Schools and hobby clubs want a small robot that climbs over books, cables and door sills. Their pupils bring their own controller and sensors. We sell teaching kits and need a tracked robot chassis with flippers: a ready-built base with tracks on both sides and a pair of tracked arms that swing together and lift its nose.

It runs indoors on dry, dusty floors. It is stored on a shelf with the flippers folded. Pupils will block the drives, so a stalled drive must not damage the wiring. Power comes from household cells on sale everywhere, rechargeable or alkaline. A pupil must be able to change them with one hand tool and without opening the body. The controller works at 3.3 V and must plug in without soldering. Sensors and boards are fixed with M3 screws.

The kit sells at a school price, so the works cost matters as much as performance.

| Target | Value |
|---|---|
| Yearly volume | 3,000 |
| Works cost, tools included | at most 70 euros |
| Payload on top | 0.2 kg |
| Supply | 6 V nominal |
| Size with flippers folded | at most 180 x 260 x 70 mm |
| Mass with cells | at most 1.25 kg |
| Speed on a level floor, laden | at least 0.3 m/s |
| Short ramp, laden | 10 degrees |
| Lift of the front axle by the flippers | at least 60 mm |
| Peak torque at the flipper pivot | 1.62 N m |
| Driving time on one set of cells | at least 2 h |

# The design

**What the tracks and flippers must do**

I plan for 980 g plus 130 g of cells and 200 g of payload: 1.31 kg, or 12.9 N. A 10 degree ramp then asks 12.9 x sin 10° = 2.2 N of pull.

Friction apart, the flippers work hardest when they lie flat ahead and begin to lift the nose. Suppose that the whole weight stood over the pivot. With arms as long as the main tracks, the tips would carry half of it: 6.4 N x 97 mm = 0.62 N m. The 1.62 N m of the brief leaves a reserve for skidding tips and obstacles, and every piece between drive and arm has to take it.

**Folding beside the tracks**

Flippers that stay in front make the robot about 255 mm long, against a limit of 180. They must fold back, so they swing outside the main tracks. Main and flipper axles are both 97 mm apart, so all four bands are alike. Folded, the robot measures 159 x 235 x 62 mm, from screw head to screw head.

**One motor for both tracks of a side**

The flipper tracks should pull too. A motor in each arm would need leads across the pivot and two more gearmotors. Instead, the front main sprocket and the flipper's root sprocket face each other. A brass sleeve with a 12 mm hexagon couples them and turns freely on the cross shaft. Each side then needs one motor.

The cost aim picks that motor: a plastic-geared 48:1 gearmotor, 200 rpm free and 0.08 N m at stall. A metal-geared one would pull harder, but two are needed. The band's neutral line runs at a radius of about 28 mm. This gives 0.59 m/s free and 2 x 0.08 / 0.028 = 5.7 N at stall.

**One servo beside a through shaft**

A servo for each arm doubles the dearest bought part. One servo in line with the pivot is no better, since the shaft must leave the body on both sides. So a 5 mm shaft of C45 steel crosses the body in two sintered bushes, and a standard-size 270 degree servo lies behind it. Two brass gears join them.

Room settles the gears. At 21 and 20 teeth of module 1, the centres are 20.5 mm apart. The bracket's front leg clears the shaft by 0.7 mm, and its rear leg clears the cell holder by about 0.35 mm as drawn; the tolerances between these two have still to be summed. Two gears of 24 teeth would push the servo 3.5 mm back, into the cell holder.

The ratio turns 270 degrees into 283: from folded back, over the top, to 103 degrees below level. There the front axle has risen 97 x sin(103.5° / 2) = 76 mm.

**Cells in two layers**

Five NiMH cells give 6 V. The robot draws about 0.6 A when driving, so AAA cells of 0.8 Ah last 1.3 h and AA cells of 2 Ah last 3.3 h. AA it is.

Five in a row are 72.5 mm wide, but only 47.4 mm is free between the motor blocks. Three lie side by side and two above them, which fits the 30 mm between deck and lid. An ABS holder keeps them off the body's metal. They come out through a door in the lid, held by two hooks and one screw.

**Carrying the servo's stall**

At 1.62 N m the teeth meet with 1.62 / 0.010 = 162 N. By the Lewis sum that is 162 / (5.5 x 1 x 0.32) = 92 MPa in the brass. Away from its cross threads, the shaft's flatted section sees at most 16 x 1.62 / (π x 3.96³) = 133 MPa in shear, even if one arm takes everything.

The servo hangs on two legs about 7 mm wide, because shaft and cells leave no more. The tooth force acts 16 mm from their middle and puts about 220 MPa across their screw holes. 5052 aluminium yields near 195 MPa, so the bracket is 3 mm S355 steel. Two dowels place it under the deck and so set the gear centres.

Each arm sits on two flats of the shaft, against a ledge, and a radial M3 screw takes up the play.

**Bands without a tensioner**

A tensioner on four bands is many small pieces. I stretch each band on by 1.8 % instead, which I estimate gives about 3 N in each run. A V-ridge of 40 degrees wedges in the rim's groove and multiplies the grip by 1 / sin 20° = 2.9.

Each band is cured as the oval in which it runs, so it resists leaving that place twice a lap. Slits between the treads leave 1.5 mm of rubber there. I estimate that this brings the drag down to 0.3 N a band, still to be tested.

**Processes for 3,000 a year**

A moulded body would need a large tool. The chassis is 2.5 mm aluminium, laser-cut and folded, and the lid is cut from the same sheet. Bush seats, motor holes and the front dowel's hole are drilled after folding, so the folds' scatter does not reach the gears.

Sprockets, cell holder and door are moulded in ABS, the arms in PA6-GF30 and the bands in natural rubber. One idler sprocket serves six places. The arm is symmetrical about its length, so one mould makes left and right. Sleeves and tip axles are turned, gears hobbed, and motor blocks sawn from flat bar.

**Fuses, plugs and leads**

One board hangs from the servo bracket. It carries a 3 A resettable main fuse, a smaller one for each drive, two motor bridges, a 6 V converter for the servo and a 3.3 V regulator. A rocker switch in the deck cuts all drives. The controller plugs into a keyed header in a deck window. A cable tie on each side wall takes the pull off the motor leads, and no lead crosses a moving joint.

**Assembly and service**

Bushes, motors and blocks go in first. The bracket follows with servo, gear and board already on it. The shaft is passed through its gear, with the timing holes of both gears facing each other. Then come switch, cell holder, plugs and lid, and last the sprockets, bands and arms from outside. To take the bracket out again, the shaft must come out first.

**Against the brief**

- Volume: met; no process here is strained by 3,000 a year.
- Works cost: not costed. Parts, assembly and the tools' share have to be added up against the 70 euros before release, with the changes asked for below. The plastic-geared motors, single servo, shared idler, shared arm and folded body serve it.
- Payload 0.2 kg: to be tested together with speed and ramp; the weights above include it.
- Supply: met with five NiMH cells at 6 V, missed with alkaline ones. These also fit, but give 5 x 1.5 = 7.5 V, and fresh ones up to 8 V, to motors rated for 3 to 6 V; their life is to be tested. A converter that steps up as well as down must hold 6 V for motors and servo on either kind of cells; its size, price and fuses have to be worked out, and it costs some driving time.
- Folded size: met, 159 x 235 x 62 mm against 180 x 260 x 70.
- Mass: met, 1.11 kg with cells against 1.25.
- Speed: to be tested. At 0.3 m/s the motors still pull about 2.8 N.
- Ramp: to be tested. It needs 2.2 N plus about 1.2 N of band drag, of 5.7 N at stall.
- Nose lift: 76 mm by geometry; to be tested laden, because the tips skid inward as they lift.
- Pivot torque: missed on NiMH cells, where the converter drops some voltage; I estimate 1.2 N m. The converter asked for under supply must cure this, by the steady 6 V of the next sum. That is to be tested too: the sum has no reserve, and with a tenth lost in the converter, cells that sag to 5 V must give 6 x 2.3 / (5 x 0.9) = 3.1 A. On alkaline cells to be tested: at a steady 6 V it is 1.76 x 20 / 21 less gear losses = 1.62 N m. The gear's set screws, the shaft's cross threads and the arms' plastic flats are to be tested at that load too.
- Driving time: 3.3 h by the sum, or 3.0 h if the converter loses a tenth; to be tested.
- Stalled drives: missed. Each has its fuse, but a motor's 1 A stall and the servo's 2.3 A lie right at their fuses' trip currents. The fuses may never trip, and a blocked drive then overheats: each drive needs an electronic cut-off that bears the stall current for a few seconds only, since a resettable fuse small enough to trip would hold less than 0.5 A, and the ramp asks 3.4 / 5.7 x 1 A = 0.6 A of each motor. Its circuit, its delay and its room on the board have to be worked out; whether it spares the ramp and a lift is to be tested.
- Cell change: met, one screw.
- Controller and M3 fixing: met, by the keyed header and 3.2 mm slots, though cell holder, motor blocks and bracket lie behind some of the slots.
- Climbing and dust: to be tested over books, cables and sills, and with dust in bushes, sleeves and the open gears, which may need a cover.

Weak spots that stay open:

- On a floor with friction 0.8, a laden turn on the spot can ask 0.8 x 12.9 N x 48.5 mm / 123 mm x 28 mm = 0.11 N m a side, and stalls. A 30 degree slope stalls too. With band drag the turn needs a gearmotor of more than 0.13 N m, which has yet to be chosen; bridges, cut-offs and converter must bear its current.
- A dusty, relaxed band may slip at about the motor's stall. Its stretch must be set anew for the stronger motor.
- The flippers hold their angle only under power. There is no slip clutch, so a hard knock can strip the servo, and the shaft is not made for a fall from a stair. A clutch has to be worked out, and the buyer must say which falls the robot should survive.
- The right motor's lead dips below the lid, to about 8.5 mm above the floor, where a sill or cable can catch it. It needs a guard or a way inside the body.

To the buyer: the model that follows still has the old gearmotors, converter and drive fuses. All three hold up its release, the gearmotors because the laden robot can stall as it turns, the fuses because an overheated drive could burn a pupil, the converter because the flippers are too weak on rechargeable cells and the motors get more than their rated 6 V on alkaline ones.

design.py (build123d, millimetres) builds the pieces and their assembly, and ends with product, the parts list, where each made piece names the folder of its shop programs. Its other words: bodies: what moves as one, the first standing still; joins: how the copies of a body hold; joints: a tree, each at 0 in the pose drawn; couples: gears, screws, belts and cables; rolls: how it runs on the floor; cables: drawn only; order: each copy with the way it comes from, and how far; show: about six seconds of the product at work; along: threaded on before the wire is fixed; carries: the load of its use; yearly: how many are made in a year; spec: the ratings, loads, sizes and flows of such a product; drives: what moves each axis; tools: tool points with their payload. Part 1 of 2:

FILE: design.py
"""Tracked robot chassis with flippers. X points forward, Y left, Z up; the flipper pivot lies at x = 0."""

import math

from build123d import *


# ---- Running gear
SPAN = 97  # between the axles of a track
AXLE_Z = 30
FLIPPER_ANGLE = 100  # above forward
FLIPPER_STOWED = 180  # folded back beside the main tracks, where their swing begins
MAIN_Y = 53  # back face of the main sprockets
HUB_GAP = 3  # between the hubs of a front pair

SPROCKET_D, SPROCKET_W = 51, 17
POCKET_D = 41  # inside the rim
SPOKES, SPOKE_T, SPOKE_SUNK, SPOKE_CORNER_R = 15, 1.2, 0.3, 0.9
NOTCHES, NOTCH_R, NOTCH_WAIST_R = 8, 2, 1.2
GROOVE_W, GROOVE_DEPTH, WEDGE_ANGLE = 5, 3.2, 40  # the track's ridge wedges into it like a V-belt
WEDGE = math.tan(math.radians(WEDGE_ANGLE / 2))
WALL = 2
WEB_Z = 9
HUB_D, HUB_H = 17.5, 4.5
HUB_CORE_D = 14  # cored from the back
SOCKET_AF, SOCKET_DEPTH = 12, 7  # 12 mm wheel hexagon
COLUMN_D, IDLER_BORE = 11, 7
IDLER_LAND, IDLER_FLARE = 2.5, 0.05  # the bore is straight this far each side of its middle, then drafted
DRIVE_BOSS_D, DRIVE_BOSS_H = 9.5, 4.5
DRIVE_SCREW_HOLE, DRIVE_WELL_D = 2.4, 5.6
DRAFT, ROOT_R = 1, 0.6  # of every moulding's walls and inside corners
MOULDED_PLAY = 0.15  # of each shaft and hexagon in a sprocket

TRACK_W, BAND_T = 16.8, 3.3
TRACK_SINK = 1  # the band is drawn at its free length, this far into the rims: fitting stretches it by 1.8 %
RIDGE_GRIP = 0.1  # on each flank of the groove, once the band lies on the rim
TREADS, TREAD_H, TREAD_ROOT, TREAD_TIP = 52, 2.2, 4.8, 1.2
RIDGE_H = 2  # it stays clear of the groove's floor
COG_W, COG_FLOOR, COG_LAND = 1.5, 1.5, 1  # a slit inside between each two treads, short of the edges, lets the oval band run round easily

SOCKET_Z = SPROCKET_W + HUB_H - SOCKET_DEPTH
FLIPPER_Y = MAIN_Y + 2 * (SPROCKET_W + HUB_H) + HUB_GAP  # back face of the flipper sprockets

# ---- Body; x counts from its middle
MID_X = -SPAN / 2
BOX_L, BOX_W, DECK_Z = 138, 100, 47.5
SHEET, BEND_R = 2.5, 2.5
ROOM_H = 30  # between deck and lid
SIDE_H, END_H = SHEET + ROOM_H, 29.5
FRONT_H = SIDE_H + SHEET  # the front wall reaches down to guard the lid's edge
CORNER_GAP = 0.3
LID_L, LID_W, LID_R = 130, 94, 3
UNDER_DECK_Z = DECK_Z - SHEET
LID_Z = UNDER_DECK_Z - ROOM_H  # its inner face

M3_CLEAR, M3_WIDE = 3.4, 3.8  # the wide holes take up the scatter of the folded walls
SLOT_L, SLOT_W = 12, 3.2
SLOT_COLUMNS = (-26.5, -11.5, 11.5, 26.5)
SLOT_ROW_Y, SLOT_PITCH, SLOT_ROWS = 16.5, 6, 5  # the outer row keeps one thickness from the bend
CROSS_SLOT_Y, CROSS_SLOT_L = 27, 24
WINDOW_X, WINDOW_L, WINDOW_W, WINDOW_NOTCH_D = 15, 39, 21, 6
WINDOW_HOLES_X, WINDOW_HOLES_Y, WINDOW_HOLE_D = (-14, -8, 38.5), 5, 3
PORT_D, PORT_ARM, SMALL_D, SHORT_SLOT_L = 7, 7.4, 2.5, 4  # a sensor port: one large hole with four small ones round it
FRONT_PORT_X = 50
REAR_PORTS = ((-48, -5.5), (-37.5, 5.5), (-27, -5.5))
SHORT_SLOTS = ((43, 16.5), (42, 30))
CORNER_WINDOW_X, CORNER_WINDOW_Y, CORNER_WINDOW_W, CORNER_WINDOW_L = 55, 30.5, 12.5, 12  # one thickness from both bends
CORNER_SLOT_X, CORNER_SLOT_Y, CORNER_SLOT_W, CORNER_SLOT_L = 38, 37.5, 5, 9.5
POST_X, POST_Y = 58, 23
BLOCK_SCREWS_X = (-51, -36)
HOLDER_SCREW_X, HOLDER_SCREW_Y, HOLDER_SCREW_HOLE = -60, 5.5, 2.5
DOWELS = [(x, WINDOW_HOLES_Y) for x in WINDOW_HOLES_X[1:]]  # two of the small holes locate the servo's bracket
DOWEL_D, DOWEL_L, DOWEL_PROUD, DOWEL_SEAT_D, DOWEL_SLIP_D = 3, 6, 2, 2.98, 3.03  # ISO 2338
DOWEL_SLOT_L, DOWEL_SLOT_W = 3.8, 3.2  # the rear dowel only keeps the bracket from turning
BRACKET_SCREWS_X = (9.5, 29.5)
WALL_PORT_Z, WALL_ROW_PITCH, WALL_SLOT_L, WALL_SLOT_W = 30.5, 7.5, 12, 2.6  # the top row keeps one thickness from the bend
END_SLOTS_Y = (20, 38)
SIDE_PORT_Z, SIDE_SLOTS_X = 29, 18
DRIVE_HOLE_D = 12
KEY_HOLE_D = 5  # in the front wall, for a set screw of the shaft's gear
LID_WINDOW_X, LID_WINDOW_L = 19.5, 30
LID_SLANT_AT, LID_SLANT_L, LID_SLANT_ANGLE = (43, 26), 20, 65  # a slanted slot in each front corner
LID_CROSS_SLOTS_X, LID_CROSS_SLOTS_Y = (48.5, 55), 35.5  # and two across in every corner
LEAD_GAP_X, LEAD_GAP_L, LEAD_GAP_W = 25.5, 40, 3.5
TIE_X, TIE_Z, TIE_WEB, TIE_SLOT_H = 10.5, 23, 3.4, 3.6  # two slots in each side wall take a cable tie

# ---- Gearmotor, TT 1:48
MOTOR_L, MOTOR_W, MOTOR_T = 70, 22.5, 18.8
MOTOR_SHAFT_D, MOTOR_FLATS, MOTOR_SHAFT_L = 5.4, 3.7, 9
MOTOR_HOLES_X, MOTOR_HOLES_PITCH, MOTOR_LUG, MOTOR_PEG_X = 20.5, 17.5, 14.3, 11
MOTOR_END = MOTOR_LUG + 2.7 - MOTOR_L
MOTOR_TAB_X, MOTOR_TAB_Z = MOTOR_END + 5, 8.2
MOTOR_Y = BOX_W / 2 - SHEET - MOTOR_T  # its inner face
BLOCK_L, BLOCK_T, BLOCK_X = 32, 5, 9  # x counts from the rear axle
BLOCK_LID_X, BLOCK_PEG_HOLE, BLOCK_THREAD_L, BLOCK_DRILL_L = 5.5, 4.5, 7, 9
BLOCK_Y = MOTOR_Y - BLOCK_T / 2

# ---- Servo, standard size
SERVO_TURN = 270
SERVO_L, SERVO_W, SERVO_EARS_L, SERVO_EAR_T = 40.4, 20, 54.5, 2.5
SERVO_HOLES_L, SERVO_HOLES_W, SERVO_HOLE_D = 49.5, 10, 4.4
SERVO_UP, SERVO_DOWN, SERVO_AXIS, SERVO_COLLAR_H = 10, 26.7, 10.1, 1.6
SPLINE_D, SPLINE_ROOT_D, SPLINE_TEETH, SPLINE_L, SPLINE_PLAY = 5.9, 5.4, 25, 3.4, 0.02  # 25-tooth servo spline
SPLINE_Z = SERVO_UP + 2
SERVO_MID = SERVO_AXIS - SERVO_L / 2
SERVO_Y = -16  # underside of its ears

# ---- Flipper drive
MODULE, SERVO_TEETH, SHAFT_TEETH, GEAR_W, BACKLASH, PRESSURE_ANGLE = 1, 21, 20, 5.5, 0.1, 20
GEAR_CENTRES, GEAR_RATIO = MODULE * (SERVO_TEETH + SHAFT_TEETH) / 2, SHAFT_TEETH / SERVO_TEETH
GEAR_Y = SERVO_Y - SPLINE_Z
GEAR_HUB_D, GEAR_HUB_L, GEAR_WELL_D = 12, 6.5, 7.5
GEAR_SCREW_D, GEAR_SCREW_L, GEAR_SCREW_OFF, GEAR_FLAT_L = 4, 4, 3, 4.4  # two set screws, this far off the teeth
GEAR_L = GEAR_W + GEAR_HUB_L
TIMING_D, TIMING_INSET = 1.5, 3  # a hole in each gear; they face each other with the flippers raised
SHAFT_D, SHAFT_FLATS, SHAFT_PLAY, SHAFT_CHAMFER = 5, 4, 0.04, 0.5
FLAT_R = (SHAFT_FLATS - SHAFT_PLAY) / 2
BUSH_D, BUSH_L, BUSH_FLANGE_D, BUSH_FLANGE_T, BUSH_LEAD_IN = 9, 5, 13, 2, 0.4
END_PLAY = 0.25  # of each sleeve between its washers, and of each tip axle
THRUST_T = 1
SLEEVE_L = FLIPPER_Y - MAIN_Y - END_PLAY
SLEEVE_HEX_L = HUB_GAP + 2 * SOCKET_DEPTH
SEAT_D = IDLER_BORE - MOULDED_PLAY  # under an idler sprocket
CHAMFER = 0.3

# ---- Servo bracket; x counts from the servo's output, y from its ears
BRACKET_T, BRACKET_R, BRACKET_RELIEF = 3, 4, 4
BRACKET_REAR, BRACKET_FRONT, BRACKET_DEEP, BRACKET_TONGUE, BRACKET_CORNER_R = -37.5, 17.3, 30, 7, 2
WING_REAR, WING_FRONT, WING_DEEP, FINGER_W, FINGER_DEEP = -10.5, 24, 46, 9, 60.5  # wing and finger carry the board
DOWEL_LOBE_R = 3.3
BRACKET_LEG_H, SERVO_PLAY = 24, 0.2  # the gears push the servo's case against the rear leg
BRACKET_PORT_X, BRACKET_HOLES, BRACKET_SLOTS = -10, (11, -4), (10, -8.5)

# ---- Arms
ARM_T, ARM_ROOT_R, ARM_TIP_R = 2, 18, 14.5
ARM_WINDOWS = ((10, 31.5), (33.5, 57.5), (59.5, 84))  # from and to, along the arm
ARM_RAIL, ARM_WINDOW_R = 10.5, 2.5
RIB_FROM, RIB_TO, RIB_W, RIB_CREST, RIB_H, RIB_RAMP = 8, 87, 4.5, 2, 3.5, 3.5
ARM_TAPER = math.degrees(math.asin((ARM_ROOT_R - ARM_TIP_R) / SPAN))
BOSS_H, ROOT_BOSS_D, TIP_BOSS_D = 10, 12, 15
ARM_HOLE_ANGLES = (-90, -45, 45, 90)
ROOT_SLOT_R, ROOT_SLOT_L, ROOT_SLOT_W = 13, 4.5, 2.5
TIP_HOLE_R, TIP_HOLE_D = 10.5, 2.5
COLLAR_H = 3  # both bosses run on behind the plate
BRACE_L, BRACE_T, BRACE_H = 20, 1.6, 2.5  # two behind each boss tie it to the rails
PAD_R, PAD_W = 7.5, 6.5  # a seat for the cross screw on each side of the root boss, so that one arm serves left and right
HUB_PLAY, HUB_LAND = 0.1, 8  # the root boss fits the shaft's end over this length, and the cross screw takes up the play
COLLAR_Y = FLIPPER_Y + THRUST_T
BOSS_L = COLLAR_H + ARM_T + BOSS_H
HUB_SCREW_Z = BOSS_L - BOSS_H / 2
HUB_SCREW_Y = COLLAR_Y + HUB_SCREW_Z
SHAFT_PROUD = 2
SHAFT_L = 2 * (COLLAR_Y + BOSS_L + SHAFT_PROUD)
CLAMP_GAP = 0.3  # the tip axle stops this short in its sprocket, so that the screw clamps
BEARING_D, BEARING_W, BEARING_LIP_D = 11, 5, 9.4  # 685
BEARING_SEAT_D = BEARING_D - 0.06
BEARINGS_Z = (1, BOSS_L - BEARING_W)  # one goes in from each side of the tip boss, against a lip
AXLE_SEAT_L = SOCKET_Z - SPOKE_SUNK - CLAMP_GAP
AXLE_COLLAR_D, AXLE_SHOULDER_D, AXLE_SHOULDER_L = 9, 6.6, 0.8
AXLE_NECK_L = SPOKE_SUNK + THRUST_T + BEARINGS_Z[0]  # from the sprocket to the inner bearing
AXLE_JOURNAL_L = BOSS_L - BEARINGS_Z[0] + END_PLAY
AXLE_M4_L, AXLE_M4_DRILL, AXLE_M3_L, AXLE_M3_DRILL = 9, 11, 7, 8.5

# ---- Supply
CELL_D, CELL_L, CELL_PITCH, CELL_LOW_Z = 14.3, 50.3, 14.5, 6.8  # AA, IEC HR6: 14.5 x 50.5 at most
CELL_BAYS = ((-1, 1, 1), (-1, 0, -1), (0, 0, 1), (1, 0, -1), (1, 1, 1))  # in series: column, layer, and the way the plus end points
HOLDER_L, HOLDER_W, HOLDER_WALL, HOLDER_GAP, HOLDER_DRAFT = 56.5, 46.6, 1.2, 0.2, 0.5
HOLDER_X = MID_X - BOX_L / 2 + SHEET + HOLDER_GAP + HOLDER_L / 2
HOLDER_LEAN = math.tan(math.radians(HOLDER_DRAFT))
VAULT_R, VALLEY_DEPTH, HOLDER_CHAMFER = 7.4, 5.4, 1.6  # a vault covers each upper cell; the valley between them leaves room for nuts
VAULT_Z = ROOM_H - HOLDER_WALL - VAULT_R
HOLDER_BOSS_D, HOLDER_PILOT_D = 4.8, 1.8
FIN_X, FIN_W, FIN_Z = 17, 4, 13.6
LEAD_NOTCH_W, SHUT_OFF = 5, 5  # the notch's edges lean by so many degrees
CONTACT_W, CONTACT_T, PIP_D, PIP_H, COIL_D, COIL_TIP_D, COIL_H, TAB_L, TAB_W = 10, 0.3, 5, 0.8, 7, 4.4, 3.2, 8.5, 2.2
COIL_FREE_H, COIL_SOLID_H = 6, 1.6  # from the plate's back; the coils press on cells of 49.2 to 50.5, and let the upper cells pass
RAIL_H, RAIL_W, RAIL_ANGLE = 1.6, 2, 60  # dovetails that grip the contacts' edges
LINK_GRIP, LINK_STOP_W = 0.2, 3  # each lying link is wedged this much tighter, and pushed home against a ledge
LUG_X, LUG_D, LUG_H, INSERT_D, INSERT_L = 32, 7.6, 4.5, 4, 4  # x counts from the holder's middle
DOOR_T, DOOR_W, DOOR_PLAY, DOOR_TONGUE_W = 2, 44.2, 0.2, 9
GRIP_GROOVES, GRIP_L, GRIP_W, GRIP_DEPTH = 5, 16, 1.5, 0.5
DOOR_FRONT = HOLDER_L / 2 - HOLDER_WALL - DOOR_PLAY
HOOK_FROM, HOOK_L, HOOK_T, HOOK_REACH = -27, 7, 1.4, 3  # two hooks slide over the lid's rear edge
HOOK_Y = HOLDER_W / 2 + DOOR_PLAY + HOOK_T
SWITCH_L, SWITCH_W, SWITCH_CUT_L, SWITCH_CUT_W, SWITCH_DEPTH = 15, 10.5, 13.5, 8.5, 10.5
SWITCH_RIM, SWITCH_TILT, SWITCH_TAB_L, SWITCH_TAB_W, SWITCH_TAB_PITCH = 1.5, 11, 6, 2.8, 5
SWITCH_AT = (54.5, SWITCH_CUT_W / 2 - CORNER_WINDOW_Y - CORNER_WINDOW_L)  # on the deck's front right corner, lower than the tracks
BOARD_L, BOARD_W, BOARD_T, BOARD_R = 45, 34, 1.6, 2
BOARD_X, BOARD_Y, BOARD_NOTCH = -7.5, 29.5, (12.5, 2, 11)  # the notch clears a post
BOARD_LOBE = (-0.5, 26)  # in front of the servo; it carries the servo's regulator
BOARD_HOLES, BOARD_HOLE_D = ((-19, 13.5), (-19, -10.5), (6.5, 4)), 2.7
CLINCH_D, CLINCH_L = 4.2, 6
BOARD_Z = UNDER_DECK_Z - CLINCH_L  # it hangs with its parts downward
PLUG_PITCH, PLUG_H, PLUG_GRIP, PIN_LINE = 2.5, 9.8, 0.04, 0.525  # JST XH: the pins lie off the middle, toward the keyways
SUPPLY_PITCH, SUPPLY_PIN, SUPPLY_PIN_HOLE = 3.96, 1.14, 1.7  # JST VH
SUPPLY_PLUG_L, SUPPLY_PLUG_H, SUPPLY_BASE_H = 7.9, 16.5, 3.2
CELLS_PLUG_AT, CELLS_PLUG_TURN = (-17.5, 5.2), 90  # a finger's room before and behind it
SWITCH_PLUG_AT, SERVO_PLUG_AT, LEFT_PLUG_AT, RIGHT_PLUG_AT = (-11.2, 13.3), (-1.3, 13.3), (-11, -13.3), (-1.5, -13.3)
CONTROLLER_AT, CONTROLLER_PITCH, CONTROLLER_PINS = (14, -5), 2, (4, 2)  # on the board's back, in the deck's front left window
CONTROLLER_L, CONTROLLER_W, CONTROLLER_H = 10.65, 6.3, 6.4  # Molex Milli-Grid 87831
LEAD_D, SUPPLY_LEAD_D = 1.2, 1.4  # 24 and 22 AWG
TIE_W, TIE_T, TIE_HEAD = 2.5, 1, (5, 3.6, 4.7)

UP = (Align.CENTER, Align.CENTER, Align.MIN)
DOWN = (Align.CENTER, Align.CENTER, Align.MAX)
FLIP = Rot(180, 0, 0)
SIDES = (-1, 1)  # right, left
LEAN = math.tan(math.radians(DRAFT))


def polar(radius, angle):
    return radius * math.cos(math.radians(angle)), radius * math.sin(math.radians(angle))


def both_sides(x, y):
    return [(x, side * y) for side in SIDES]


def four_corners(x, y):
    return both_sides(-x, y) + both_sides(x, y)


def rounded_polygon(*points, plane=Plane.XY):
    """A closed outline; a third number rounds that corner."""
    with BuildSketch(plane) as outline:
        Polygon(*[point[:2] for point in points], align=None)
        for x, y, rounding in (point for point in points if len(point) == 3):
            fillet(outline.vertices().sort_by_distance((x, y, 0))[0], rounding)
    return outline.sketch


def half_section(*points):
    """An outline of (radius, z) points, to be revolved about Z."""
    return rounded_polygon(*points, plane=Plane.XZ)


# ======== Body


def port_sketch(slotted):
    with BuildSketch() as port:
        Circle(PORT_D / 2)
        with PolarLocations(PORT_ARM, 4):
            SlotOverall(SHORT_SLOT_L, SMALL_D) if slotted else Circle(SMALL_D / 2)
    return port.sketch


GRID_SLOTS = [at for x, y in [(x, SLOT_ROW_Y + k * SLOT_PITCH) for x in SLOT_COLUMNS for k in range(SLOT_ROWS)][1:] for at in both_sides(x, y)]
WINDOW_HOLES = [at for x in WINDOW_HOLES_X for at in both_sides(x, WINDOW_HOLES_Y)]
POSTS = both_sides(POST_X, POST_Y)


def shared_openings(slots, window_x, window_l):
    """Slots, servo window, front sensor port and the posts' holes, which deck and lid have alike."""
    port = port_sketch(True)
    with BuildSketch() as openings:
        with Locations(*slots):
            SlotOverall(SLOT_L, SLOT_W)
        with Locations(*both_sides(0, CROSS_SLOT_Y)):
            SlotOverall(CROSS_SLOT_L, SLOT_W, rotation=90)
        with Locations((window_x, 0)):
            RectangleRounded(window_l, WINDOW_W, 1)
            SlotOverall(window_l + 3, WINDOW_NOTCH_D)
        with Locations((FRONT_PORT_X, 0)):
            add(port)
        with Locations(*POSTS):
            Circle(M3_CLEAR / 2)
    return openings.sketch


def deck_openings():
    shared, port = shared_openings(GRID_SLOTS, WINDOW_X, WINDOW_L), port_sketch(False)
    with BuildSketch() as corner_window:
        Rectangle(CORNER_WINDOW_W, CORNER_WINDOW_L - CORNER_WINDOW_W / 2, align=(Align.CENTER, Align.MIN))
        with Locations((0, CORNER_WINDOW_L - CORNER_WINDOW_W / 2)):
            Circle(CORNER_WINDOW_W / 2)
        Rectangle(2 * CORNER_WINDOW_W, CORNER_WINDOW_L, align=(Align.CENTER, Align.MAX), mode=Mode.SUBTRACT)
        fillet(corner_window.vertices().group_by(Axis.Y)[0], 1)
    with BuildSketch() as openings:
        add(shared)
        with Locations(*[at for at in WINDOW_HOLES if at not in DOWELS]):
            Circle(WINDOW_HOLE_D / 2)
        with Locations(DOWELS[0]):
            SlotOverall(DOWEL_SLOT_L, DOWEL_SLOT_W)
        with Locations(*REAR_PORTS):
            add(port)
        with Locations(*both_sides(-POST_X, POST_Y)):
            Circle(M3_CLEAR / 2)
        with Locations(*[Location((x, y), 0 if y > 0 else 180) for x, y in [*both_sides(-CORNER_WINDOW_X, CORNER_WINDOW_Y), (CORNER_WINDOW_X, CORNER_WINDOW_Y)]]):
            add(corner_window.sketch)
        with Locations(SWITCH_AT):  # cut-out of the 15 x 10.5 rocker switch, 0.2 longer in a thick panel
            RectangleRounded(SWITCH_CUT_L + 0.2, SWITCH_CUT_W, 0.3)
        with Locations(*four_corners(CORNER_SLOT_X, CORNER_SLOT_Y)):
            SlotOverall(CORNER_SLOT_L, CORNER_SLOT_W, rotation=90)
        with Locations(*[at for x, y in SHORT_SLOTS for at in four_corners(x, y)]):
            SlotOverall(SHORT_SLOT_L + 1, SMALL_D)
        with Locations(*[at for x in BLOCK_SCREWS_X for at in four_corners(x, BLOCK_Y)]):
            Circle(M3_WIDE / 2)
        with Locations(*both_sides(HOLDER_SCREW_X, HOLDER_SCREW_Y)):
            Circle(HOLDER_SCREW_HOLE / 2)
    return openings.sketch


GEAR_SCREW_Y = GEAR_Y + GEAR_SCREW_OFF
KEY_HOLE_Z = AXLE_Z + (MID_X + (BOX_L - SHEET) / 2) * math.tan(math.radians(FLIPPER_ANGLE - 90))


def end_wall_openings(front):
    port = port_sketch(True)
    inner, outer = END_SLOTS_Y
    slots = [*four_corners(inner, WALL_ROW_PITCH), *four_corners(outer, WALL_ROW_PITCH), (-outer, 0), (outer, 0)]
    holes = [(-inner, 0), (inner, 0)]
    with BuildSketch() as openings:
        if front:  # the key's hole takes the place of a slot and a small hole
            slots.remove((-inner, WALL_ROW_PITCH))
            holes.remove((-inner, 0))
            with Locations((GEAR_SCREW_Y, KEY_HOLE_Z - DECK_Z)):
                Circle(KEY_HOLE_D / 2)
        with Locations((0, WALL_PORT_Z - DECK_Z)):
            add(port)
            with Locations(*slots):
                SlotOverall(WALL_SLOT_L, WALL_SLOT_W)
            with Locations(*holes):
                Circle(WINDOW_HOLE_D / 2)
    return openings.sketch


def side_wall_openings():
    port = port_sketch(True)
    with BuildSketch() as openings:
        with Locations((0, SIDE_PORT_Z - DECK_Z)):
            add(port)
            with Locations((0, WALL_ROW_PITCH / 2)), GridLocations(2 * SIDE_SLOTS_X, WALL_ROW_PITCH, 2, 2):
                SlotOverall(WALL_SLOT_L - 2, WALL_SLOT_W)
        with Locations((TIE_X, TIE_Z - DECK_Z)), GridLocations(TIE_WEB + WALL_SLOT_W, 0, 2, 1):
            RectangleRounded(WALL_SLOT_W, TIE_SLOT_H, 0.5)
        with Locations((MID_X, AXLE_Z - DECK_Z)):
            Circle(DRIVE_HOLE_D / 2)
    return openings.sketch


def channel(plane, width, height):
    """The section of the deck with two opposite walls."""
    with BuildSketch(plane) as section:
        with Locations((0, -height)):
            RectangleRounded(width, 2 * height, BEND_R + SHEET)
            RectangleRounded(width - 2 * SHEET, 2 * (height - SHEET), BEND_R, mode=Mode.SUBTRACT)
        Rectangle(width, height, align=(Align.CENTER, Align.MAX), mode=Mode.INTERSECT)
    return section.sketch


MOTOR_SCREWS = [(MID_X + MOTOR_HOLES_X, AXLE_Z + side * MOTOR_HOLES_PITCH / 2 - DECK_Z) for side in SIDES]


def make_chassis(drilled=True):
    """The deck, z = 0 on top, with four walls folded down. Bush seats, the front dowel's hole and the motor holes are drilled after folding."""
    bend = BEND_R + SHEET
    sides, ends = channel(Plane.YZ, BOX_W, SIDE_H), channel(Plane.XZ, BOX_L, END_H)
    deck, side, rear, front = deck_openings(), side_wall_openings(), end_wall_openings(False), end_wall_openings(True)
    with BuildPart() as chassis:
        extrude(sides, amount=BOX_L / 2 - bend, both=True)
        extrude(ends, amount=BOX_W / 2 - bend, both=True)
        with Locations(*[(0, s * (BOX_W - SHEET) / 2, -bend) for s in SIDES]):  # the walls run on into the corners
            Box(BOX_L - 2 * (SHEET + CORNER_GAP), SHEET, SIDE_H - bend, align=DOWN)
        for end, height in ((-1, END_H), (1, FRONT_H)):
            with Locations((end * (BOX_L - SHEET) / 2, 0, -bend)):
                Box(SHEET, BOX_W, height - bend, align=DOWN)
        extrude(deck, amount=SHEET, dir=(0, 0, -1), mode=Mode.SUBTRACT)
        extrude(Plane.XZ * side, amount=BOX_W / 2, both=True, mode=Mode.SUBTRACT)
        extrude(Plane.YZ * rear, amount=BOX_L / 2, dir=(-1, 0, 0), mode=Mode.SUBTRACT)
        extrude(Plane.YZ * front, amount=BOX_L / 2, dir=(1, 0, 0), mode=Mode.SUBTRACT)
        if drilled:
            with BuildSketch(Plane.XZ):
                with Locations(*MOTOR_SCREWS):
                    Circle(M3_CLEAR / 2)
            extrude(amount=BOX_W / 2, both=True, mode=Mode.SUBTRACT)
            with Locations(*[Location((-MID_X, s * BOX_W / 2, AXLE_Z - DECK_Z), (-90 * s, 0, 0)) for s in SIDES]):
                CounterSinkHole(BUSH_D / 2, BUSH_D / 2 + BUSH_LEAD_IN, SHEET, counter_sink_angle=90)  # H7 seat of the flanged bush
            with Locations(DOWELS[1]):
                Hole(DOWEL_SLIP_D / 2, SHEET)
    return chassis.part


LID_BLOCK_SCREWS = both_sides(MID_X + BLOCK_LID_X, BLOCK_Y)


def door_outline(play, rear):
    """The cell door with its tongue and the feet of its hooks, from x = rear; x counts from the holder's middle."""
    with BuildSketch() as outline:
        with Locations((rear, 0)):
            Rectangle(DOOR_FRONT + play - rear, DOOR_W + 2 * play, align=(Align.MIN, Align.CENTER))
            Rectangle(HOOK_FROM + HOOK_L + play - rear, 2 * (HOOK_Y + play), align=(Align.MIN, Align.CENTER))
        fillet(outline.vertices().group_by(Axis.X)[-1], 1 + play)
        with Locations((LUG_X / 2, 0)):
            SlotCenterToCenter(LUG_X, DOOR_TONGUE_W + 2 * play)
    return outline.sketch


def make_lid():
    """Closes the body from below, all but the cell door's opening"""
    beside_door = lambda x, y: x > 0 or abs(y) > DOOR_W / 2 + SHEET
    slots = [(x, y) for x, y in GRID_SLOTS if beside_door(x, y) and abs(y) < LID_W / 2 - 2 * SLOT_PITCH]
    shared, opening = shared_openings(slots, LID_WINDOW_X, LID_WINDOW_L), door_outline(DOOR_PLAY, -HOLDER_L)
    with BuildPart() as lid:
        with BuildSketch():
            RectangleRounded(LID_L, LID_W, LID_R)
            add(shared, mode=Mode.SUBTRACT)
            with Locations((HOLDER_X - MID_X, 0)):
                add(opening, mode=Mode.SUBTRACT)
            with Locations(*[Location(at, -side * LID_SLANT_ANGLE) for side, at in zip(SIDES, both_sides(*LID_SLANT_AT))]):
                SlotOverall(LID_SLANT_L, SLOT_W, mode=Mode.SUBTRACT)
            with Locations(*[at for x in LID_CROSS_SLOTS_X for at in four_corners(x, LID_CROSS_SLOTS_Y)]):
                SlotOverall(SLOT_L, SLOT_W, rotation=90, mode=Mode.SUBTRACT)
            with Locations(*WINDOW_HOLES[-2:]):
                Circle(WINDOW_HOLE_D / 2, mode=Mode.SUBTRACT)
            with Locations(*LID_BLOCK_SCREWS):
                Circle(M3_WIDE / 2, mode=Mode.SUBTRACT)
            with Locations((LEAD_GAP_X, -LID_W / 2)):  # the right motor's leads hang through here on their way under the gears
                RectangleRounded(LEAD_GAP_L, 2 * LEAD_GAP_W, 2, mode=Mode.SUBTRACT)
        extrude(amount=SHEET)
    return lid.part


BLOCK_TOP_HOLES = [x - MID_X for x in BLOCK_SCREWS_X]


def tapped_hole(d, pitch, thread_l, drill_l):
    """A blind thread down from z = 0, with the tap drill's hole and point below it."""
    core = (d - pitch) / 2
    section = half_section((0, 0), (0, -drill_l - 0.6 * core), (core, -drill_l), (core, -thread_l), (d / 2, -thread_l), (d / 2, 0))
    with BuildPart() as hole:
        revolve(section, Axis.Z)
    return hole.part


def make_motor_block():
    """Stands between deck and lid beside a gearmotor; its origin lies on the motor's axis"""
    thread = tapped_hole(3, 0.5, BLOCK_THREAD_L, BLOCK_DRILL_L)
    with BuildPart() as block:
        with Locations((BLOCK_X, 0, 0)):
            Box(BLOCK_L, BLOCK_T, ROOM_H)
        with BuildSketch(Plane.XZ):
            with Locations(*both_sides(MOTOR_HOLES_X, MOTOR_HOLES_PITCH / 2)):
                Circle(3 / 2)  # M3
            with Locations((MOTOR_PEG_X, 0)):
                Circle(BLOCK_PEG_HOLE / 2)  # takes the gearbox's peg
        extrude(amount=BLOCK_T, both=True, mode=Mode.SUBTRACT)
        with Locations(*[(x, 0, ROOM_H / 2) for x in BLOCK_TOP_HOLES], Location((BLOCK_LID_X, 0, -ROOM_H / 2), (180, 0, 0))):
            add(thread, mode=Mode.SUBTRACT)
    return block.part


SERVO_SCREWS = [(SERVO_MID + x, z) for x, z in four_corners(SERVO_HOLES_L / 2, SERVO_HOLES_W / 2)]
BRACKET_LEGS = ((BRACKET_REAR, SERVO_MID - SERVO_L / 2), (SERVO_MID + SERVO_L / 2 + SERVO_PLAY, BRACKET_FRONT))
BRACKET_SCREWS = [(MID_X + x + GEAR_CENTRES, -SLOT_ROW_Y - SERVO_Y) for x in BRACKET_SCREWS_X]
BRACKET_DOWELS = [(MID_X + x + GEAR_CENTRES, y - SERVO_Y) for x, y in DOWELS]
BRACKET_CLINCHES = [(BOARD_X + x + GEAR_CENTRES, BOARD_Y - y - SERVO_Y) for x, y in BOARD_HOLES]
BRACKET_DROP = UNDER_DECK_Z - AXLE_Z


def make_servo_bracket(drilled=True):
    """A plate under the deck, z = 0 on top, with two legs for the servo's ears and a wing for the board."""
    bend, port = BRACKET_R + BRACKET_T, port_sketch(False)
    tongue_from, tongue_to = BRACKET_LEGS[0][1] + BRACKET_RELIEF, BRACKET_LEGS[1][0] - BRACKET_RELIEF
    finger, r = WING_REAR + FINGER_W, BRACKET_CORNER_R
    plate = rounded_polygon(
        (BRACKET_REAR, bend), (tongue_from, bend), (tongue_from, -BRACKET_TONGUE, r), (tongue_to, -BRACKET_TONGUE, r), (tongue_to, bend), (BRACKET_FRONT, bend),
        (BRACKET_FRONT, BRACKET_DEEP, r), (WING_FRONT, BRACKET_DEEP, r), (WING_FRONT, WING_DEEP, r), (finger, WING_DEEP, r),
        (finger, FINGER_DEEP, r), (WING_REAR, FINGER_DEEP, r), (WING_REAR, BRACKET_DEEP, r), (BRACKET_REAR, BRACKET_DEEP, r),
    )
    with BuildPart() as bracket:
        with BuildSketch():
            add(plate)
            with Locations(BRACKET_DOWELS[0]):
                Circle(DOWEL_LOBE_R)
            with Locations((tongue_from - BRACKET_RELIEF / 2, bend), (tongue_to + BRACKET_RELIEF / 2, bend)):  # bend reliefs
                Circle(BRACKET_RELIEF / 2, mode=Mode.SUBTRACT)
            with Locations((BRACKET_PORT_X, -SERVO_Y)):
                add(port, mode=Mode.SUBTRACT)
                with Locations(*[(side * BRACKET_HOLES[0], BRACKET_HOLES[1]) for side in SIDES]):
                    Circle(SMALL_D / 2, mode=Mode.SUBTRACT)
                with Locations(*[(side * BRACKET_SLOTS[0], BRACKET_SLOTS[1]) for side in SIDES]):
                    SlotOverall(SHORT_SLOT_L + 1, SMALL_D, mode=Mode.SUBTRACT)
        extrude(amount=-BRACKET_T)
        for x0, x1 in BRACKET_LEGS:
            with BuildSketch(Plane.YZ.offset(x0)):
                with Locations((bend, -bend)):
                    Circle(bend)
                    Circle(BRACKET_R, mode=Mode.SUBTRACT)
                    Rectangle(bend, bend, align=(Align.MAX, Align.MIN), mode=Mode.INTERSECT)
                with Locations((0, -bend)):
                    Rectangle(BRACKET_T, BRACKET_LEG_H - bend, align=(Align.MIN, Align.MAX))
            extrude(amount=x1 - x0)
        if drilled:
            with BuildSketch(Plane.XZ):
                with Locations(*[(x, z - BRACKET_DROP) for x, z in SERVO_SCREWS]):
                    Circle(3 / 2)  # M3
            extrude(amount=-BRACKET_T, mode=Mode.SUBTRACT)
            with Locations(*BRACKET_DOWELS):
                Hole(DOWEL_SEAT_D / 2, BRACKET_T)
            with Locations(*BRACKET_SCREWS):
                Hole(3 / 2, BRACKET_T)  # M3
            with Locations(*BRACKET_CLINCHES):
                Hole(CLINCH_D / 2, BRACKET_T)  # self-clinching standoffs M2.5
    return bracket.part


# ======== Sprockets and tracks


def spoke_pocket(inner, depth, shut):
    """The room between two spokes, along -x, from its mouth at z = 0 up to its floor; unless shut, it is open toward the axis."""
    half = 180 / SPOKES
    with BuildPart() as pocket:
        with BuildSketch() as mouth:
            Circle(POCKET_D / 2)
            Circle(inner, mode=Mode.SUBTRACT)
            with Locations((-SPOKE_T / 2 / math.sin(math.radians(half)), 0)):
                Polygon((0, 0), polar(-POCKET_D, -half), polar(-POCKET_D, half), align=None, mode=Mode.INTERSECT)
            fillet(mouth.vertices().sort_by(Axis.X)[:4 if shut else 2], SPOKE_CORNER_R)
        extrude(amount=depth, dir=(0, 0, 1))
        draft(pocket.faces().sort_by(Axis.Z)[1:-1], Plane.XY, DRAFT)
        floor = pocket.faces().sort_by(Axis.Z)[-1].edges().sort_by(Axis.X)
        fillet(floor if shut else floor[:-1], ROOT_R)
    return pocket.part


def sprocket_body(column):
    """Rim, web, hub and spokes round a column, given as (radius, z) points from the axis up to the socket's floor; z = 0 is the back face."""
    rim, pocket, hub, mid = SPROCKET_D / 2, POCKET_D / 2, HUB_D / 2, SPROCKET_W / 2
    land, spoke_top, top, under_floor = mid - GROOVE_W / 2, SPROCKET_W - SPOKE_SUNK, SPROCKET_W + HUB_H, SOCKET_Z - WALL
    groove_floor, hub_foot, core = GROOVE_W / 2 - GROOVE_DEPTH * WEDGE, hub + 2 * (top - spoke_top) * LEAN, HUB_CORE_D / 2
    section = half_section(
        *column,
        (core - under_floor * LEAN, under_floor, ROOT_R), (core, SPOKE_SUNK), (pocket, SPOKE_SUNK), (pocket + SPOKE_SUNK, 0),
        (rim - land * LEAN, 0), (rim, land), (rim - GROOVE_DEPTH, mid - groove_floor),
        (rim - GROOVE_DEPTH, mid + groove_floor), (rim, SPROCKET_W - land), (rim - land * LEAN, SPROCKET_W),
        (pocket + SPOKE_SUNK, SPROCKET_W), (pocket, spoke_top), (hub_foot, spoke_top), (hub, top), (0, top),
    )
    front, back = spoke_pocket(hub_foot, spoke_top - WEB_Z - WALL, True), spoke_pocket(core - 0.4, WEB_Z - SPOKE_SUNK, False)
    with BuildPart() as sprocket:
        revolve(section, Axis.Z)
        for cutter, place in ((front, Pos(0, 0, spoke_top) * FLIP), (back, Pos(0, 0, SPOKE_SUNK))):
            with Locations(place), PolarLocations(0, SPOKES):
                add(cutter, mode=Mode.SUBTRACT)
        with PolarLocations(rim, NOTCHES, start_angle=180 / NOTCHES):
            Cone(NOTCH_R, NOTCH_WAIST_R, mid, align=UP, mode=Mode.SUBTRACT)
            with Locations((0, 0, mid)):
                Cone(NOTCH_WAIST_R, NOTCH_R, mid, align=UP, mode=Mode.SUBTRACT)
        with BuildSketch(Plane.XY.offset(SOCKET_Z)):
            RegularPolygon((SOCKET_AF + MOULDED_PLAY) / 2, 6, major_radius=False)
        extrude(amount=SOCKET_DEPTH, taper=-DRAFT, mode=Mode.SUBTRACT)
    return sprocket.part


def make_idler_sprocket():
    under_floor = SOCKET_Z - WALL
    body = sprocket_body([(0, SPOKE_SUNK), (COLUMN_D / 2 - under_floor * LEAN, SPOKE_SUNK), (COLUMN_D / 2, under_floor, ROOT_R)])
    waist, mouth = IDLER_BORE / 2, IDLER_BORE / 2 + IDLER_FLARE
    bore = half_section((0, 0), (mouth + 2 * CHAMFER, 0), (mouth, 2 * CHAMFER), (waist, SOCKET_Z / 2 - IDLER_LAND), (waist, SOCKET_Z / 2 + IDLER_LAND), (mouth, SOCKET_Z - CHAMFER), (mouth + CHAMFER, SOCKET_Z), (0, SOCKET_Z))
    with BuildPart() as sprocket:
        add(body)
        revolve(bore, Axis.Z, mode=Mode.SUBTRACT)
    return sprocket.part


DRIVE_FLOOR_Z = BOX_W / 2 - SHEET + MOTOR_SHAFT_L - MAIN_Y  # the motor's shaft ends here


def make_drive_sprocket():
    under_floor, well_floor = SOCKET_Z - WALL, DRIVE_FLOOR_Z + WALL
    body = sprocket_body([(0, -DRIVE_BOSS_H), (DRIVE_BOSS_D / 2, -DRIVE_BOSS_H), (DRIVE_BOSS_D / 2 + (under_floor + DRIVE_BOSS_H) * LEAN, under_floor, ROOT_R)])
    well = half_section((0, 0), (DRIVE_SCREW_HOLE / 2, 0), (DRIVE_SCREW_HOLE / 2, well_floor), (DRIVE_WELL_D / 2, well_floor), (DRIVE_WELL_D / 2 + (SOCKET_Z - well_floor) * LEAN, SOCKET_Z), (0, SOCKET_Z))
    with BuildPart() as sprocket:
        add(body)
        revolve(well, Axis.Z, mode=Mode.SUBTRACT)
        with BuildSketch(Plane.XY.offset(-DRIVE_BOSS_H)):  # fits the TT motor's shaft, 5.4 with flats 3.7 apart
            Circle((MOTOR_SHAFT_D + MOULDED_PLAY) / 2)
            Rectangle(MOTOR_FLATS + MOULDED_PLAY, 2 * MOTOR_SHAFT_D, mode=Mode.INTERSECT)
        extrude(amount=DRIVE_BOSS_H + DRIVE_FLOOR_Z, mode=Mode.SUBTRACT)
        chamfer(sprocket.faces().sort_by(Axis.Z)[0].inner_wires()[0].edges(), CHAMFER)
    return sprocket.part


def make_track():
    """An endless band round axles at x = 0 and x = SPAN, z across its width. It is cured in this oval"""
    inner = SPROCKET_D / 2 - TRACK_SINK
    back = inner + BAND_T
    with BuildSketch() as loop:
        with Locations((SPAN / 2, 0)):
            SlotCenterToCenter(SPAN, 2 * back)
    path, stations = loop.wire(), []
    for k in range(2 * TREADS):
        at = path @ (k / TREADS / 2)
        stations.append(Location(at, math.degrees(math.atan2(min(max(at.X, 0), SPAN) - at.X, at.Y))))
    treads, valleys = stations[::2], stations[1::2]
    flank = (TREAD_ROOT - TREAD_TIP) / 2 / TREAD_H
    root, tip = (GROOVE_W / 2 + RIDGE_GRIP - depth * WEDGE for depth in (0, RIDGE_H))
    ridge = [(inner - RIDGE_H, -tip), (inner, -root), (inner, root), (inner - RIDGE_H, tip)]
    with BuildPart() as track:
        with BuildSketch():
            add(loop.sketch)
            with Locations(*treads):
                Polygon((-TREAD_ROOT / 2 - 0.4 * flank, -0.4), (TREAD_ROOT / 2 + 0.4 * flank, -0.4), (TREAD_TIP / 2, TREAD_H), (-TREAD_TIP / 2, TREAD_H), align=None)
            with Locations((SPAN / 2, 0)):
                SlotCenterToCenter(SPAN, 2 * inner, mode=Mode.SUBTRACT)
        extrude(amount=TRACK_W / 2, both=True)
        for x, way in ((0, 1), (SPAN, -1)):  # V-ridge: a bow and a run on each half
            with BuildSketch(Plane.YZ.offset(x)) as section:
                Polygon(*[(way * r, z) for r, z in ridge], align=None)
            revolve(section.sketch, Axis((x, 0, 0), (0, 0, 1)), 180)
            extrude(section.sketch, amount=SPAN, dir=(way, 0, 0))
        with BuildSketch() as slits:  # round-bottomed slits, through the ridge and into the band
            with Locations(*valleys), Locations((0, -COG_FLOOR - BAND_T)):
                SlotOverall(2 * BAND_T, COG_W, rotation=90)
        extrude(slits.sketch, amount=TRACK_W / 2 - COG_LAND, both=True, mode=Mode.SUBTRACT)
    return track.part


# ======== Flippers


def arm_edge(x):
    """Half the arm's width at x."""
    return ARM_ROOT_R / math.cos(math.radians(ARM_TAPER)) - x * math.tan(math.radians(ARM_TAPER))


def arm_window(x0, x1):
    return [(x0, ARM_RAIL - arm_edge(x0)), (x1, ARM_RAIL - arm_edge(x1)), (x1, arm_edge(x1) - ARM_RAIL), (x0, arm_edge(x0) - ARM_RAIL)]


def arm_rib():
    """Stands on z = 0, along x, with a ramp at each end."""
    run = (RIB_TO - RIB_FROM) / 2
    with BuildPart() as rib:
        with BuildSketch(Plane.YZ):
            Polygon((-RIB_W / 2, 0), (RIB_W / 2, 0), (RIB_CREST / 2, RIB_H), (-RIB_CREST / 2, RIB_H), align=None)
        extrude(amount=run, both=True)
        with BuildSketch(Plane.XZ):
            Polygon((-run, 0), (run, 0), (run - RIB_RAMP, RIB_H), (RIB_RAMP - run, RIB_H), align=None)
        extrude(amount=RIB_W, both=True, mode=Mode.INTERSECT)
    return rib.part


def arm_openings():
    """Windows, slots and holes, from the plate's outer face at z = 0 up through it."""
    with BuildPart() as openings:
        with BuildSketch() as outlines:
            for x0, x1 in ARM_WINDOWS:
                Polygon(*arm_window(x0, x1), align=None)
            fillet(outlines.vertices(), ARM_WINDOW_R)
            with Locations(*[Location(polar(-ROOT_SLOT_R, a), a) for a in ARM_HOLE_ANGLES]):
                SlotOverall(ROOT_SLOT_L, ROOT_SLOT_W)
            with Locations((SPAN, 0)), Locations(*[polar(TIP_HOLE_R, a) for a in ARM_HOLE_ANGLES]):
                Circle(TIP_HOLE_D / 2)
        extrude(amount=ARM_T, dir=(0, 0, 1), taper=DRAFT)
    return openings.part


ARM_BOSSES = ((0, ROOT_BOSS_D, 1), (SPAN, TIP_BOSS_D, -1))  # place, diameter, and the way to the arm's middle
ARM_FACE = COLLAR_H + ARM_T


def arm_back():
    """Collars and braces, from the plate's inner face at z = 0 up"""
    with BuildPart() as back:
        for x, d, way in ARM_BOSSES:
            with Locations((x, 0)):
                Cone(d / 2 + COLLAR_H * LEAN, d / 2, COLLAR_H, align=UP)
            ends = Vector(x, d / 2 - BRACE_T), Vector(x + way * BRACE_L, arm_edge(x + way * BRACE_L) - ARM_RAIL / 2)
            with BuildSketch():
                SlotCenterPoint((ends[0] + ends[1]) / 2, ends[1], BRACE_T)
                mirror(about=Plane.XZ)
            extrude(amount=BRACE_H, dir=(0, 0, 1), taper=DRAFT)
    return back.part


def make_arm():
    """One moulding from the pivot at x = 0 to the tip axle: a plate with two ribs and two bosses toward +z; z = 0 is the collars' end."""
    root, tip = polar(ARM_ROOT_R, 90 - ARM_TAPER), polar(ARM_TIP_R, 90 - ARM_TAPER)
    rib, back, openings = arm_rib(), arm_back(), arm_openings()
    rib_x, pad_foot = (RIB_FROM + RIB_TO) / 2, PAD_W / 2 + BOSS_H / 2 * LEAN
    seat, lip, (inner, outer) = BEARING_SEAT_D / 2, BEARING_LIP_D / 2, BEARINGS_Z
    bearing_bore = half_section(
        (0, 0), (0, BOSS_L), (seat + CHAMFER, BOSS_L), (seat, BOSS_L - CHAMFER), (seat, outer), (lip + (outer - inner - BEARING_W) * LEAN, outer),
        (lip, inner + BEARING_W), (seat, inner + BEARING_W), (seat, inner), (seat + CHAMFER, 0),
    )
    with BuildPart() as arm:
        with BuildSketch(Plane.XY.offset(COLLAR_H)):
            Polygon((root[0], -root[1]), (SPAN + tip[0], -tip[1]), (SPAN + tip[0], tip[1]), root, align=None)
            Circle(ARM_ROOT_R)
            with Locations((SPAN, 0)):
                Circle(ARM_TIP_R)
        extrude(amount=ARM_T, taper=DRAFT)
        with Locations(*[Location((rib_x, side * (arm_edge(rib_x) - ARM_RAIL / 2), ARM_FACE), -side * ARM_TAPER) for side in SIDES]):
            add(rib)
        for x, d, _ in ARM_BOSSES:
            with Locations((x, 0, ARM_FACE)):
                Cone(d / 2 + BOSS_H * LEAN, d / 2, BOSS_H, align=UP)
        chamfer(arm.edges().group_by(Axis.Z)[-1], CHAMFER)
        with BuildSketch(Plane.XZ):  # pads
            with Locations((0, HUB_SCREW_Z)):
                Circle(PAD_W / 2)
            Polygon((-pad_foot, ARM_FACE), (pad_foot, ARM_FACE), (PAD_W / 2, HUB_SCREW_Z), (-PAD_W / 2, HUB_SCREW_Z), align=None)
        extrude(amount=PAD_R, both=True)
        with Locations(Pos(0, 0, COLLAR_H) * FLIP):
            add(back)
        plate = arm.faces().filter_by(Axis.Z).sort_by(SortBy.AREA)[-2:]
        fillet([edge for face in plate for foot in face.inner_wires() for edge in foot.edges()], ROOT_R)
        with Locations(Pos(0, 0, ARM_FACE) * FLIP):
            add(openings, mode=Mode.SUBTRACT)
        with BuildSketch(Plane.XY.offset(BOSS_L - HUB_LAND)) as bore:  # the shaft's two flats carry the torque
            Circle((SHAFT_D - SHAFT_PLAY + HUB_PLAY) / 2)
            Rectangle(2 * SHAFT_D, 2 * FLAT_R + HUB_PLAY, mode=Mode.INTERSECT)
        extrude(amount=HUB_LAND, mode=Mode.SUBTRACT)
        extrude(bore.sketch, amount=HUB_LAND - BOSS_L, taper=-DRAFT / 2, mode=Mode.SUBTRACT)
        chamfer(arm.faces().group_by(Axis.Z)[0].sort_by(Axis.X)[0].inner_wires()[0].edges(), CHAMFER)
        with Locations((0, 0, HUB_SCREW_Z)):
            Cylinder(M3_CLEAR / 2, 2 * PAD_R, rotation=(90, 0, 0), mode=Mode.SUBTRACT)
        revolve(Pos(SPAN, 0) * bearing_bore, Axis((SPAN, 0, 0), (0, 0, 1)), mode=Mode.SUBTRACT)  # two 685 bearings are pressed in
    return arm.part

def make_tip_axle():
    """z = 0 is the collar's face that the sprocket bears on"""
    seat, collar, shoulder, journal, c = SEAT_D / 2, AXLE_COLLAR_D / 2, AXLE_SHOULDER_D / 2, SHAFT_D / 2, CHAMFER
    step, end = AXLE_NECK_L - AXLE_SHOULDER_L, AXLE_NECK_L + AXLE_JOURNAL_L
    section = half_section(
        (0, -AXLE_SEAT_L), (seat - c, -AXLE_SEAT_L), (seat, c - AXLE_SEAT_L), (seat, 0), (collar, 0), (collar, step),
        (shoulder, step), (shoulder, AXLE_NECK_L), (journal, AXLE_NECK_L), (journal, end - c), (journal - c, end), (0, end),
    )
    m3, m4 = tapped_hole(3, 0.5, AXLE_M3_L, AXLE_M3_DRILL), tapped_hole(4, 0.7, AXLE_M4_L, AXLE_M4_DRILL)
    with BuildPart() as axle:
        revolve(section, Axis.Z)
        with Locations((0, 0, end)):
            add(m3, mode=Mode.SUBTRACT)
        with Locations(Location((0, 0, -AXLE_SEAT_L), (180, 0, 0))):
            add(m4, mode=Mode.SUBTRACT)
    return axle.part


HEX_CHAMFER = 1.2  # takes the hexagon's corners off as a lead-in


def make_sleeve():
    """Couples a front pair by its hexagon and runs, greased, on the shaft"""
    seat, end, step, c = SEAT_D / 2, SLEEVE_L / 2, SLEEVE_HEX_L / 2, CHAMFER
    flat = SOCKET_AF / 2 - 0.1
    half = [(SHAFT_D / 2, end), (seat - c, end), (seat, end - c), (seat, step), (flat, step), (flat + HEX_CHAMFER, step - HEX_CHAMFER)]
    section = half_section(*half, *[(r, -z) for r, z in reversed(half)])
    with BuildPart() as sleeve:
        revolve(section, Axis.Z)
        with BuildSketch():
            RegularPolygon(SOCKET_AF / 2, 6, major_radius=False)
        extrude(amount=end, both=True, mode=Mode.INTERSECT)
    return sleeve.part


def make_cross_shaft():
    """Along y. Each end has two flats, whose ledges stop an arm, and a cross thread; the flats toward -x and -z take the gear's set screws"""
    with BuildPart() as shaft:
        Cylinder((SHAFT_D - SHAFT_PLAY) / 2, SHAFT_L, rotation=(90, 0, 0))
        chamfer(shaft.edges().filter_by(GeomType.CIRCLE), SHAFT_CHAMFER)
        with GridLocations(0, SHAFT_L / 2 + COLLAR_Y, 1, 2), Locations(*[(0, 0, side * (FLAT_R + SHAFT_D / 2)) for side in SIDES]):
            Box(SHAFT_D, BOSS_L + SHAFT_PROUD, SHAFT_D, mode=Mode.SUBTRACT)
        with Locations(*both_sides(0, HUB_SCREW_Y)):
            Cylinder(3 / 2, SHAFT_D, mode=Mode.SUBTRACT)  # M3
        with Locations((-FLAT_R - SHAFT_D / 2, GEAR_SCREW_Y, 0), (0, GEAR_SCREW_Y, -FLAT_R - SHAFT_D / 2)):
            Box(SHAFT_D, GEAR_FLAT_L, SHAFT_D, mode=Mode.SUBTRACT)
    return shaft.part


def gear_outline(teeth):
    """Involute teeth, the first on +x."""
    pitch, step = MODULE * teeth / 2, 360 / teeth
    base, tip, root = pitch * math.cos(math.radians(PRESSURE_ANGLE)), pitch + MODULE, pitch - 1.25 * MODULE
    involute = lambda r: math.tan(math.acos(base / r)) - math.acos(base / r)
    half = lambda r: math.degrees((math.pi * MODULE / 2 - BACKLASH) / (2 * pitch) + involute(pitch) - involute(r))
    with BuildSketch() as outline:
        with BuildLine():
            for a in (step * k for k in range(teeth)):
                for side in SIDES:
                    ThreePointArc(*[polar(r, a + side * half(r)) for r in (base, pitch, tip)])
                ThreePointArc(polar(tip, a - half(tip)), polar(tip, a), polar(tip, a + half(tip)))
                ThreePointArc(polar(base, a + half(base)), polar(root, a + step / 2), polar(base, a + step - half(base)))
        make_face()
    return outline.sketch


TOOTH_TO_SERVO = (FLIPPER_ANGLE - 180) * SHAFT_TEETH / 360  # counted from the first tooth of the shaft's gear
SHAFT_TIMING = polar(MODULE * SHAFT_TEETH / 2 - TIMING_INSET, round(TOOTH_TO_SERVO) * 360 / SHAFT_TEETH)  # behind a tooth
SERVO_TIMING = polar(MODULE * SERVO_TEETH / 2 - TIMING_INSET, 180 / SERVO_TEETH)  # behind its gap
GEAR_SCREW_WAYS = ((-1, 0, 0), (0, 1, 0))


def spline_outline(play=0):
    step = 360 / SPLINE_TEETH
    corners = ((SPLINE_D, -0.12), (SPLINE_D, 0.12), (SPLINE_ROOT_D, 0.38), (SPLINE_ROOT_D, 0.62))
    return [polar(d / 2 + play, (k + part) * step) for k in range(SPLINE_TEETH) for d, part in corners]


def make_servo_gear():
    """Sits on the servo's spline under the horn screw"""
    teeth = gear_outline(SERVO_TEETH)
    with BuildPart() as gear:
        extrude(teeth, amount=GEAR_W, dir=(0, 0, 1))
        with BuildSketch():
            Polygon(*spline_outline(SPLINE_PLAY), align=None)
            with Locations(SERVO_TIMING):
                Circle(TIMING_D / 2)
        extrude(amount=GEAR_W, mode=Mode.SUBTRACT)
        with Locations((0, 0, SPLINE_L)):
            Cylinder(GEAR_WELL_D / 2, GEAR_W, align=UP, mode=Mode.SUBTRACT)
    return gear.part


def make_shaft_gear():
    """Two set screws at right angles hold it on two flats of the shaft"""
    teeth = gear_outline(SHAFT_TEETH)
    r = SHAFT_D / 2
    bore = half_section((0, 0), (0, GEAR_L), (r + CHAMFER, GEAR_L), (r, GEAR_L - CHAMFER), (r, CHAMFER), (r + CHAMFER, 0))
    with BuildPart() as gear:
        extrude(teeth, amount=GEAR_W, dir=(0, 0, 1))
        Cylinder(GEAR_HUB_D / 2, GEAR_L, align=UP)
        chamfer(gear.edges().filter_by(GeomType.CIRCLE).group_by(Axis.Z)[-1], 0.5)
        revolve(bore, Axis.Z, mode=Mode.SUBTRACT)
        with Locations(SHAFT_TIMING):
            Cylinder(TIMING_D / 2, GEAR_W, align=UP, mode=Mode.SUBTRACT)
        with Locations(*[Plane((0, 0, GEAR_W + GEAR_SCREW_OFF), z_dir=way) for way in GEAR_SCREW_WAYS]):
            Cylinder(GEAR_SCREW_D / 2, GEAR_HUB_D, align=UP, mode=Mode.SUBTRACT)  # tapped
    return gear.part


# ======== Supply


def make_driver_board():
    """Fuses, power switch, bridges, regulators and sockets"""
    x, y, (notch_x, notch_from, notch_to), (lobe_x, lobe_y) = BOARD_L / 2, BOARD_W / 2, BOARD_NOTCH, BOARD_LOBE
    notch = ((x, notch_from), (notch_x, notch_from), (notch_x, notch_to), (x, notch_to))
    outline = rounded_polygon(*[(*at, BOARD_R) for at in ((-x, -y), (x, -y), *notch, (x, lobe_y), (lobe_x, lobe_y), (lobe_x, y), (-x, y))])
    with BuildPart() as board:
        with BuildSketch():
            add(outline)
            with Locations(*BOARD_HOLES):
                Circle(BOARD_HOLE_D / 2, mode=Mode.SUBTRACT)
            with Locations(Location(CELLS_PLUG_AT, CELLS_PLUG_TURN)), GridLocations(SUPPLY_PITCH, 0, 2, 1):
                Circle(SUPPLY_PIN_HOLE / 2, mode=Mode.SUBTRACT)
        extrude(amount=BOARD_T)
    return board.part


# The inner faces of the holder's rear and front wall: x runs along the wall, y up it, and z toward the cells
END_WALLS = [Rot(0, 0, 90 - 90 * end) * Location(Plane((HOLDER_L / 2 - HOLDER_WALL, 0, 0), x_dir=(0, -1, 0), z_dir=(-1, 0, -HOLDER_LEAN))) for end in SIDES]
HOLDER_BOSSES = both_sides(MID_X + HOLDER_SCREW_X - HOLDER_X, HOLDER_SCREW_Y)
CELL_HIGH_Z, VALLEY_Z, LUG_DROP = CELL_LOW_Z + CELL_PITCH, ROOM_H - VALLEY_DEPTH, SHEET - DOOR_T
TAB_AT = (CELL_PITCH - CONTACT_W / 2 - TAB_L, CELL_HIGH_Z - (CONTACT_W - TAB_W) / 2)  # a terminal's solder tab ends here on its wall


def holder_form(inset):
    """Two vaults with a valley between them, on drafted walls; inset is 0 outside, and the wall's thickness inside."""
    side, end, r = HOLDER_W / 2 - inset, HOLDER_L / 2 - inset, VAULT_R + HOLDER_WALL - inset
    shoulder = ROOM_H - HOLDER_CHAMFER - inset * math.tan(math.radians(45 / 2))  # the chamfer clears the deck's bend
    top = end - shoulder * HOLDER_LEAN
    with BuildPart() as form:
        with BuildSketch(Plane.YZ) as section:
            Polygon((-side, 0), (side, 0), (CELL_PITCH + r, VAULT_Z), (-CELL_PITCH - r, VAULT_Z), align=None)
            Rectangle(2 * CELL_PITCH, VALLEY_Z - inset, align=(Align.CENTER, Align.MIN))
            with Locations((-CELL_PITCH, VAULT_Z), (CELL_PITCH, VAULT_Z)):
                Circle(r)
            fillet(section.vertices().sort_by_distance((0, VALLEY_Z, 0))[:2], ROOT_R + inset)
        extrude(amount=HOLDER_L, both=True)
        with BuildSketch(Plane.XZ):
            Polygon((-end, 0), (end, 0), (top, shoulder), (0, shoulder + top), (-top, shoulder), align=None)
        extrude(amount=HOLDER_W, both=True, mode=Mode.INTERSECT)
        rim = form.faces().sort_by(Axis.Z)[0].edges()
        ends = [edge for edge in form.edges() if edge not in rim and abs(edge.center().X) > end / 2]
        fillet(ends, ROOT_R + HOLDER_WALL - inset)
    return form.part


def contact_rail(left, right, foot=-1):
    """A dovetail on an end wall, which widens upward and so wedges the contacts; left and right are the places where it meets their edges."""
    slope = 1 / math.tan(math.radians(RAIL_ANGLE))
    with BuildPart() as rail:
        for y in (foot, ROOM_H):
            a, b = left[0] - (y - left[1]) * LEAN, right[0] + (y - right[1]) * LEAN
            with BuildSketch(Plane.XZ.offset(-y)):
                Polygon(*[(x + way * (z - CONTACT_T) * slope, z) for x, way, z in ((a, -1, -0.5), (b, 1, -0.5), (b, 1, RAIL_H), (a, -1, RAIL_H))], align=None)
        loft(ruled=True)
    return rail.part


def link_stop():
    """A ledge on an end wall, which keeps the lying link level with its cells and off the terminal above it."""
    back, edge, foot = -CONTACT_W / 2 - RAIL_W, LINK_STOP_W - CONTACT_W / 2, CELL_LOW_Z + CONTACT_W / 2
    with BuildPart() as stop:
        with BuildSketch(Plane.XY.offset(RAIL_H)):
            Polygon((back, foot), (edge, foot), (edge + (ROOM_H - foot) * LEAN, ROOM_H), (back, ROOM_H), align=None)
        extrude(amount=-RAIL_H - HOLDER_WALL / 2)
    return stop.part
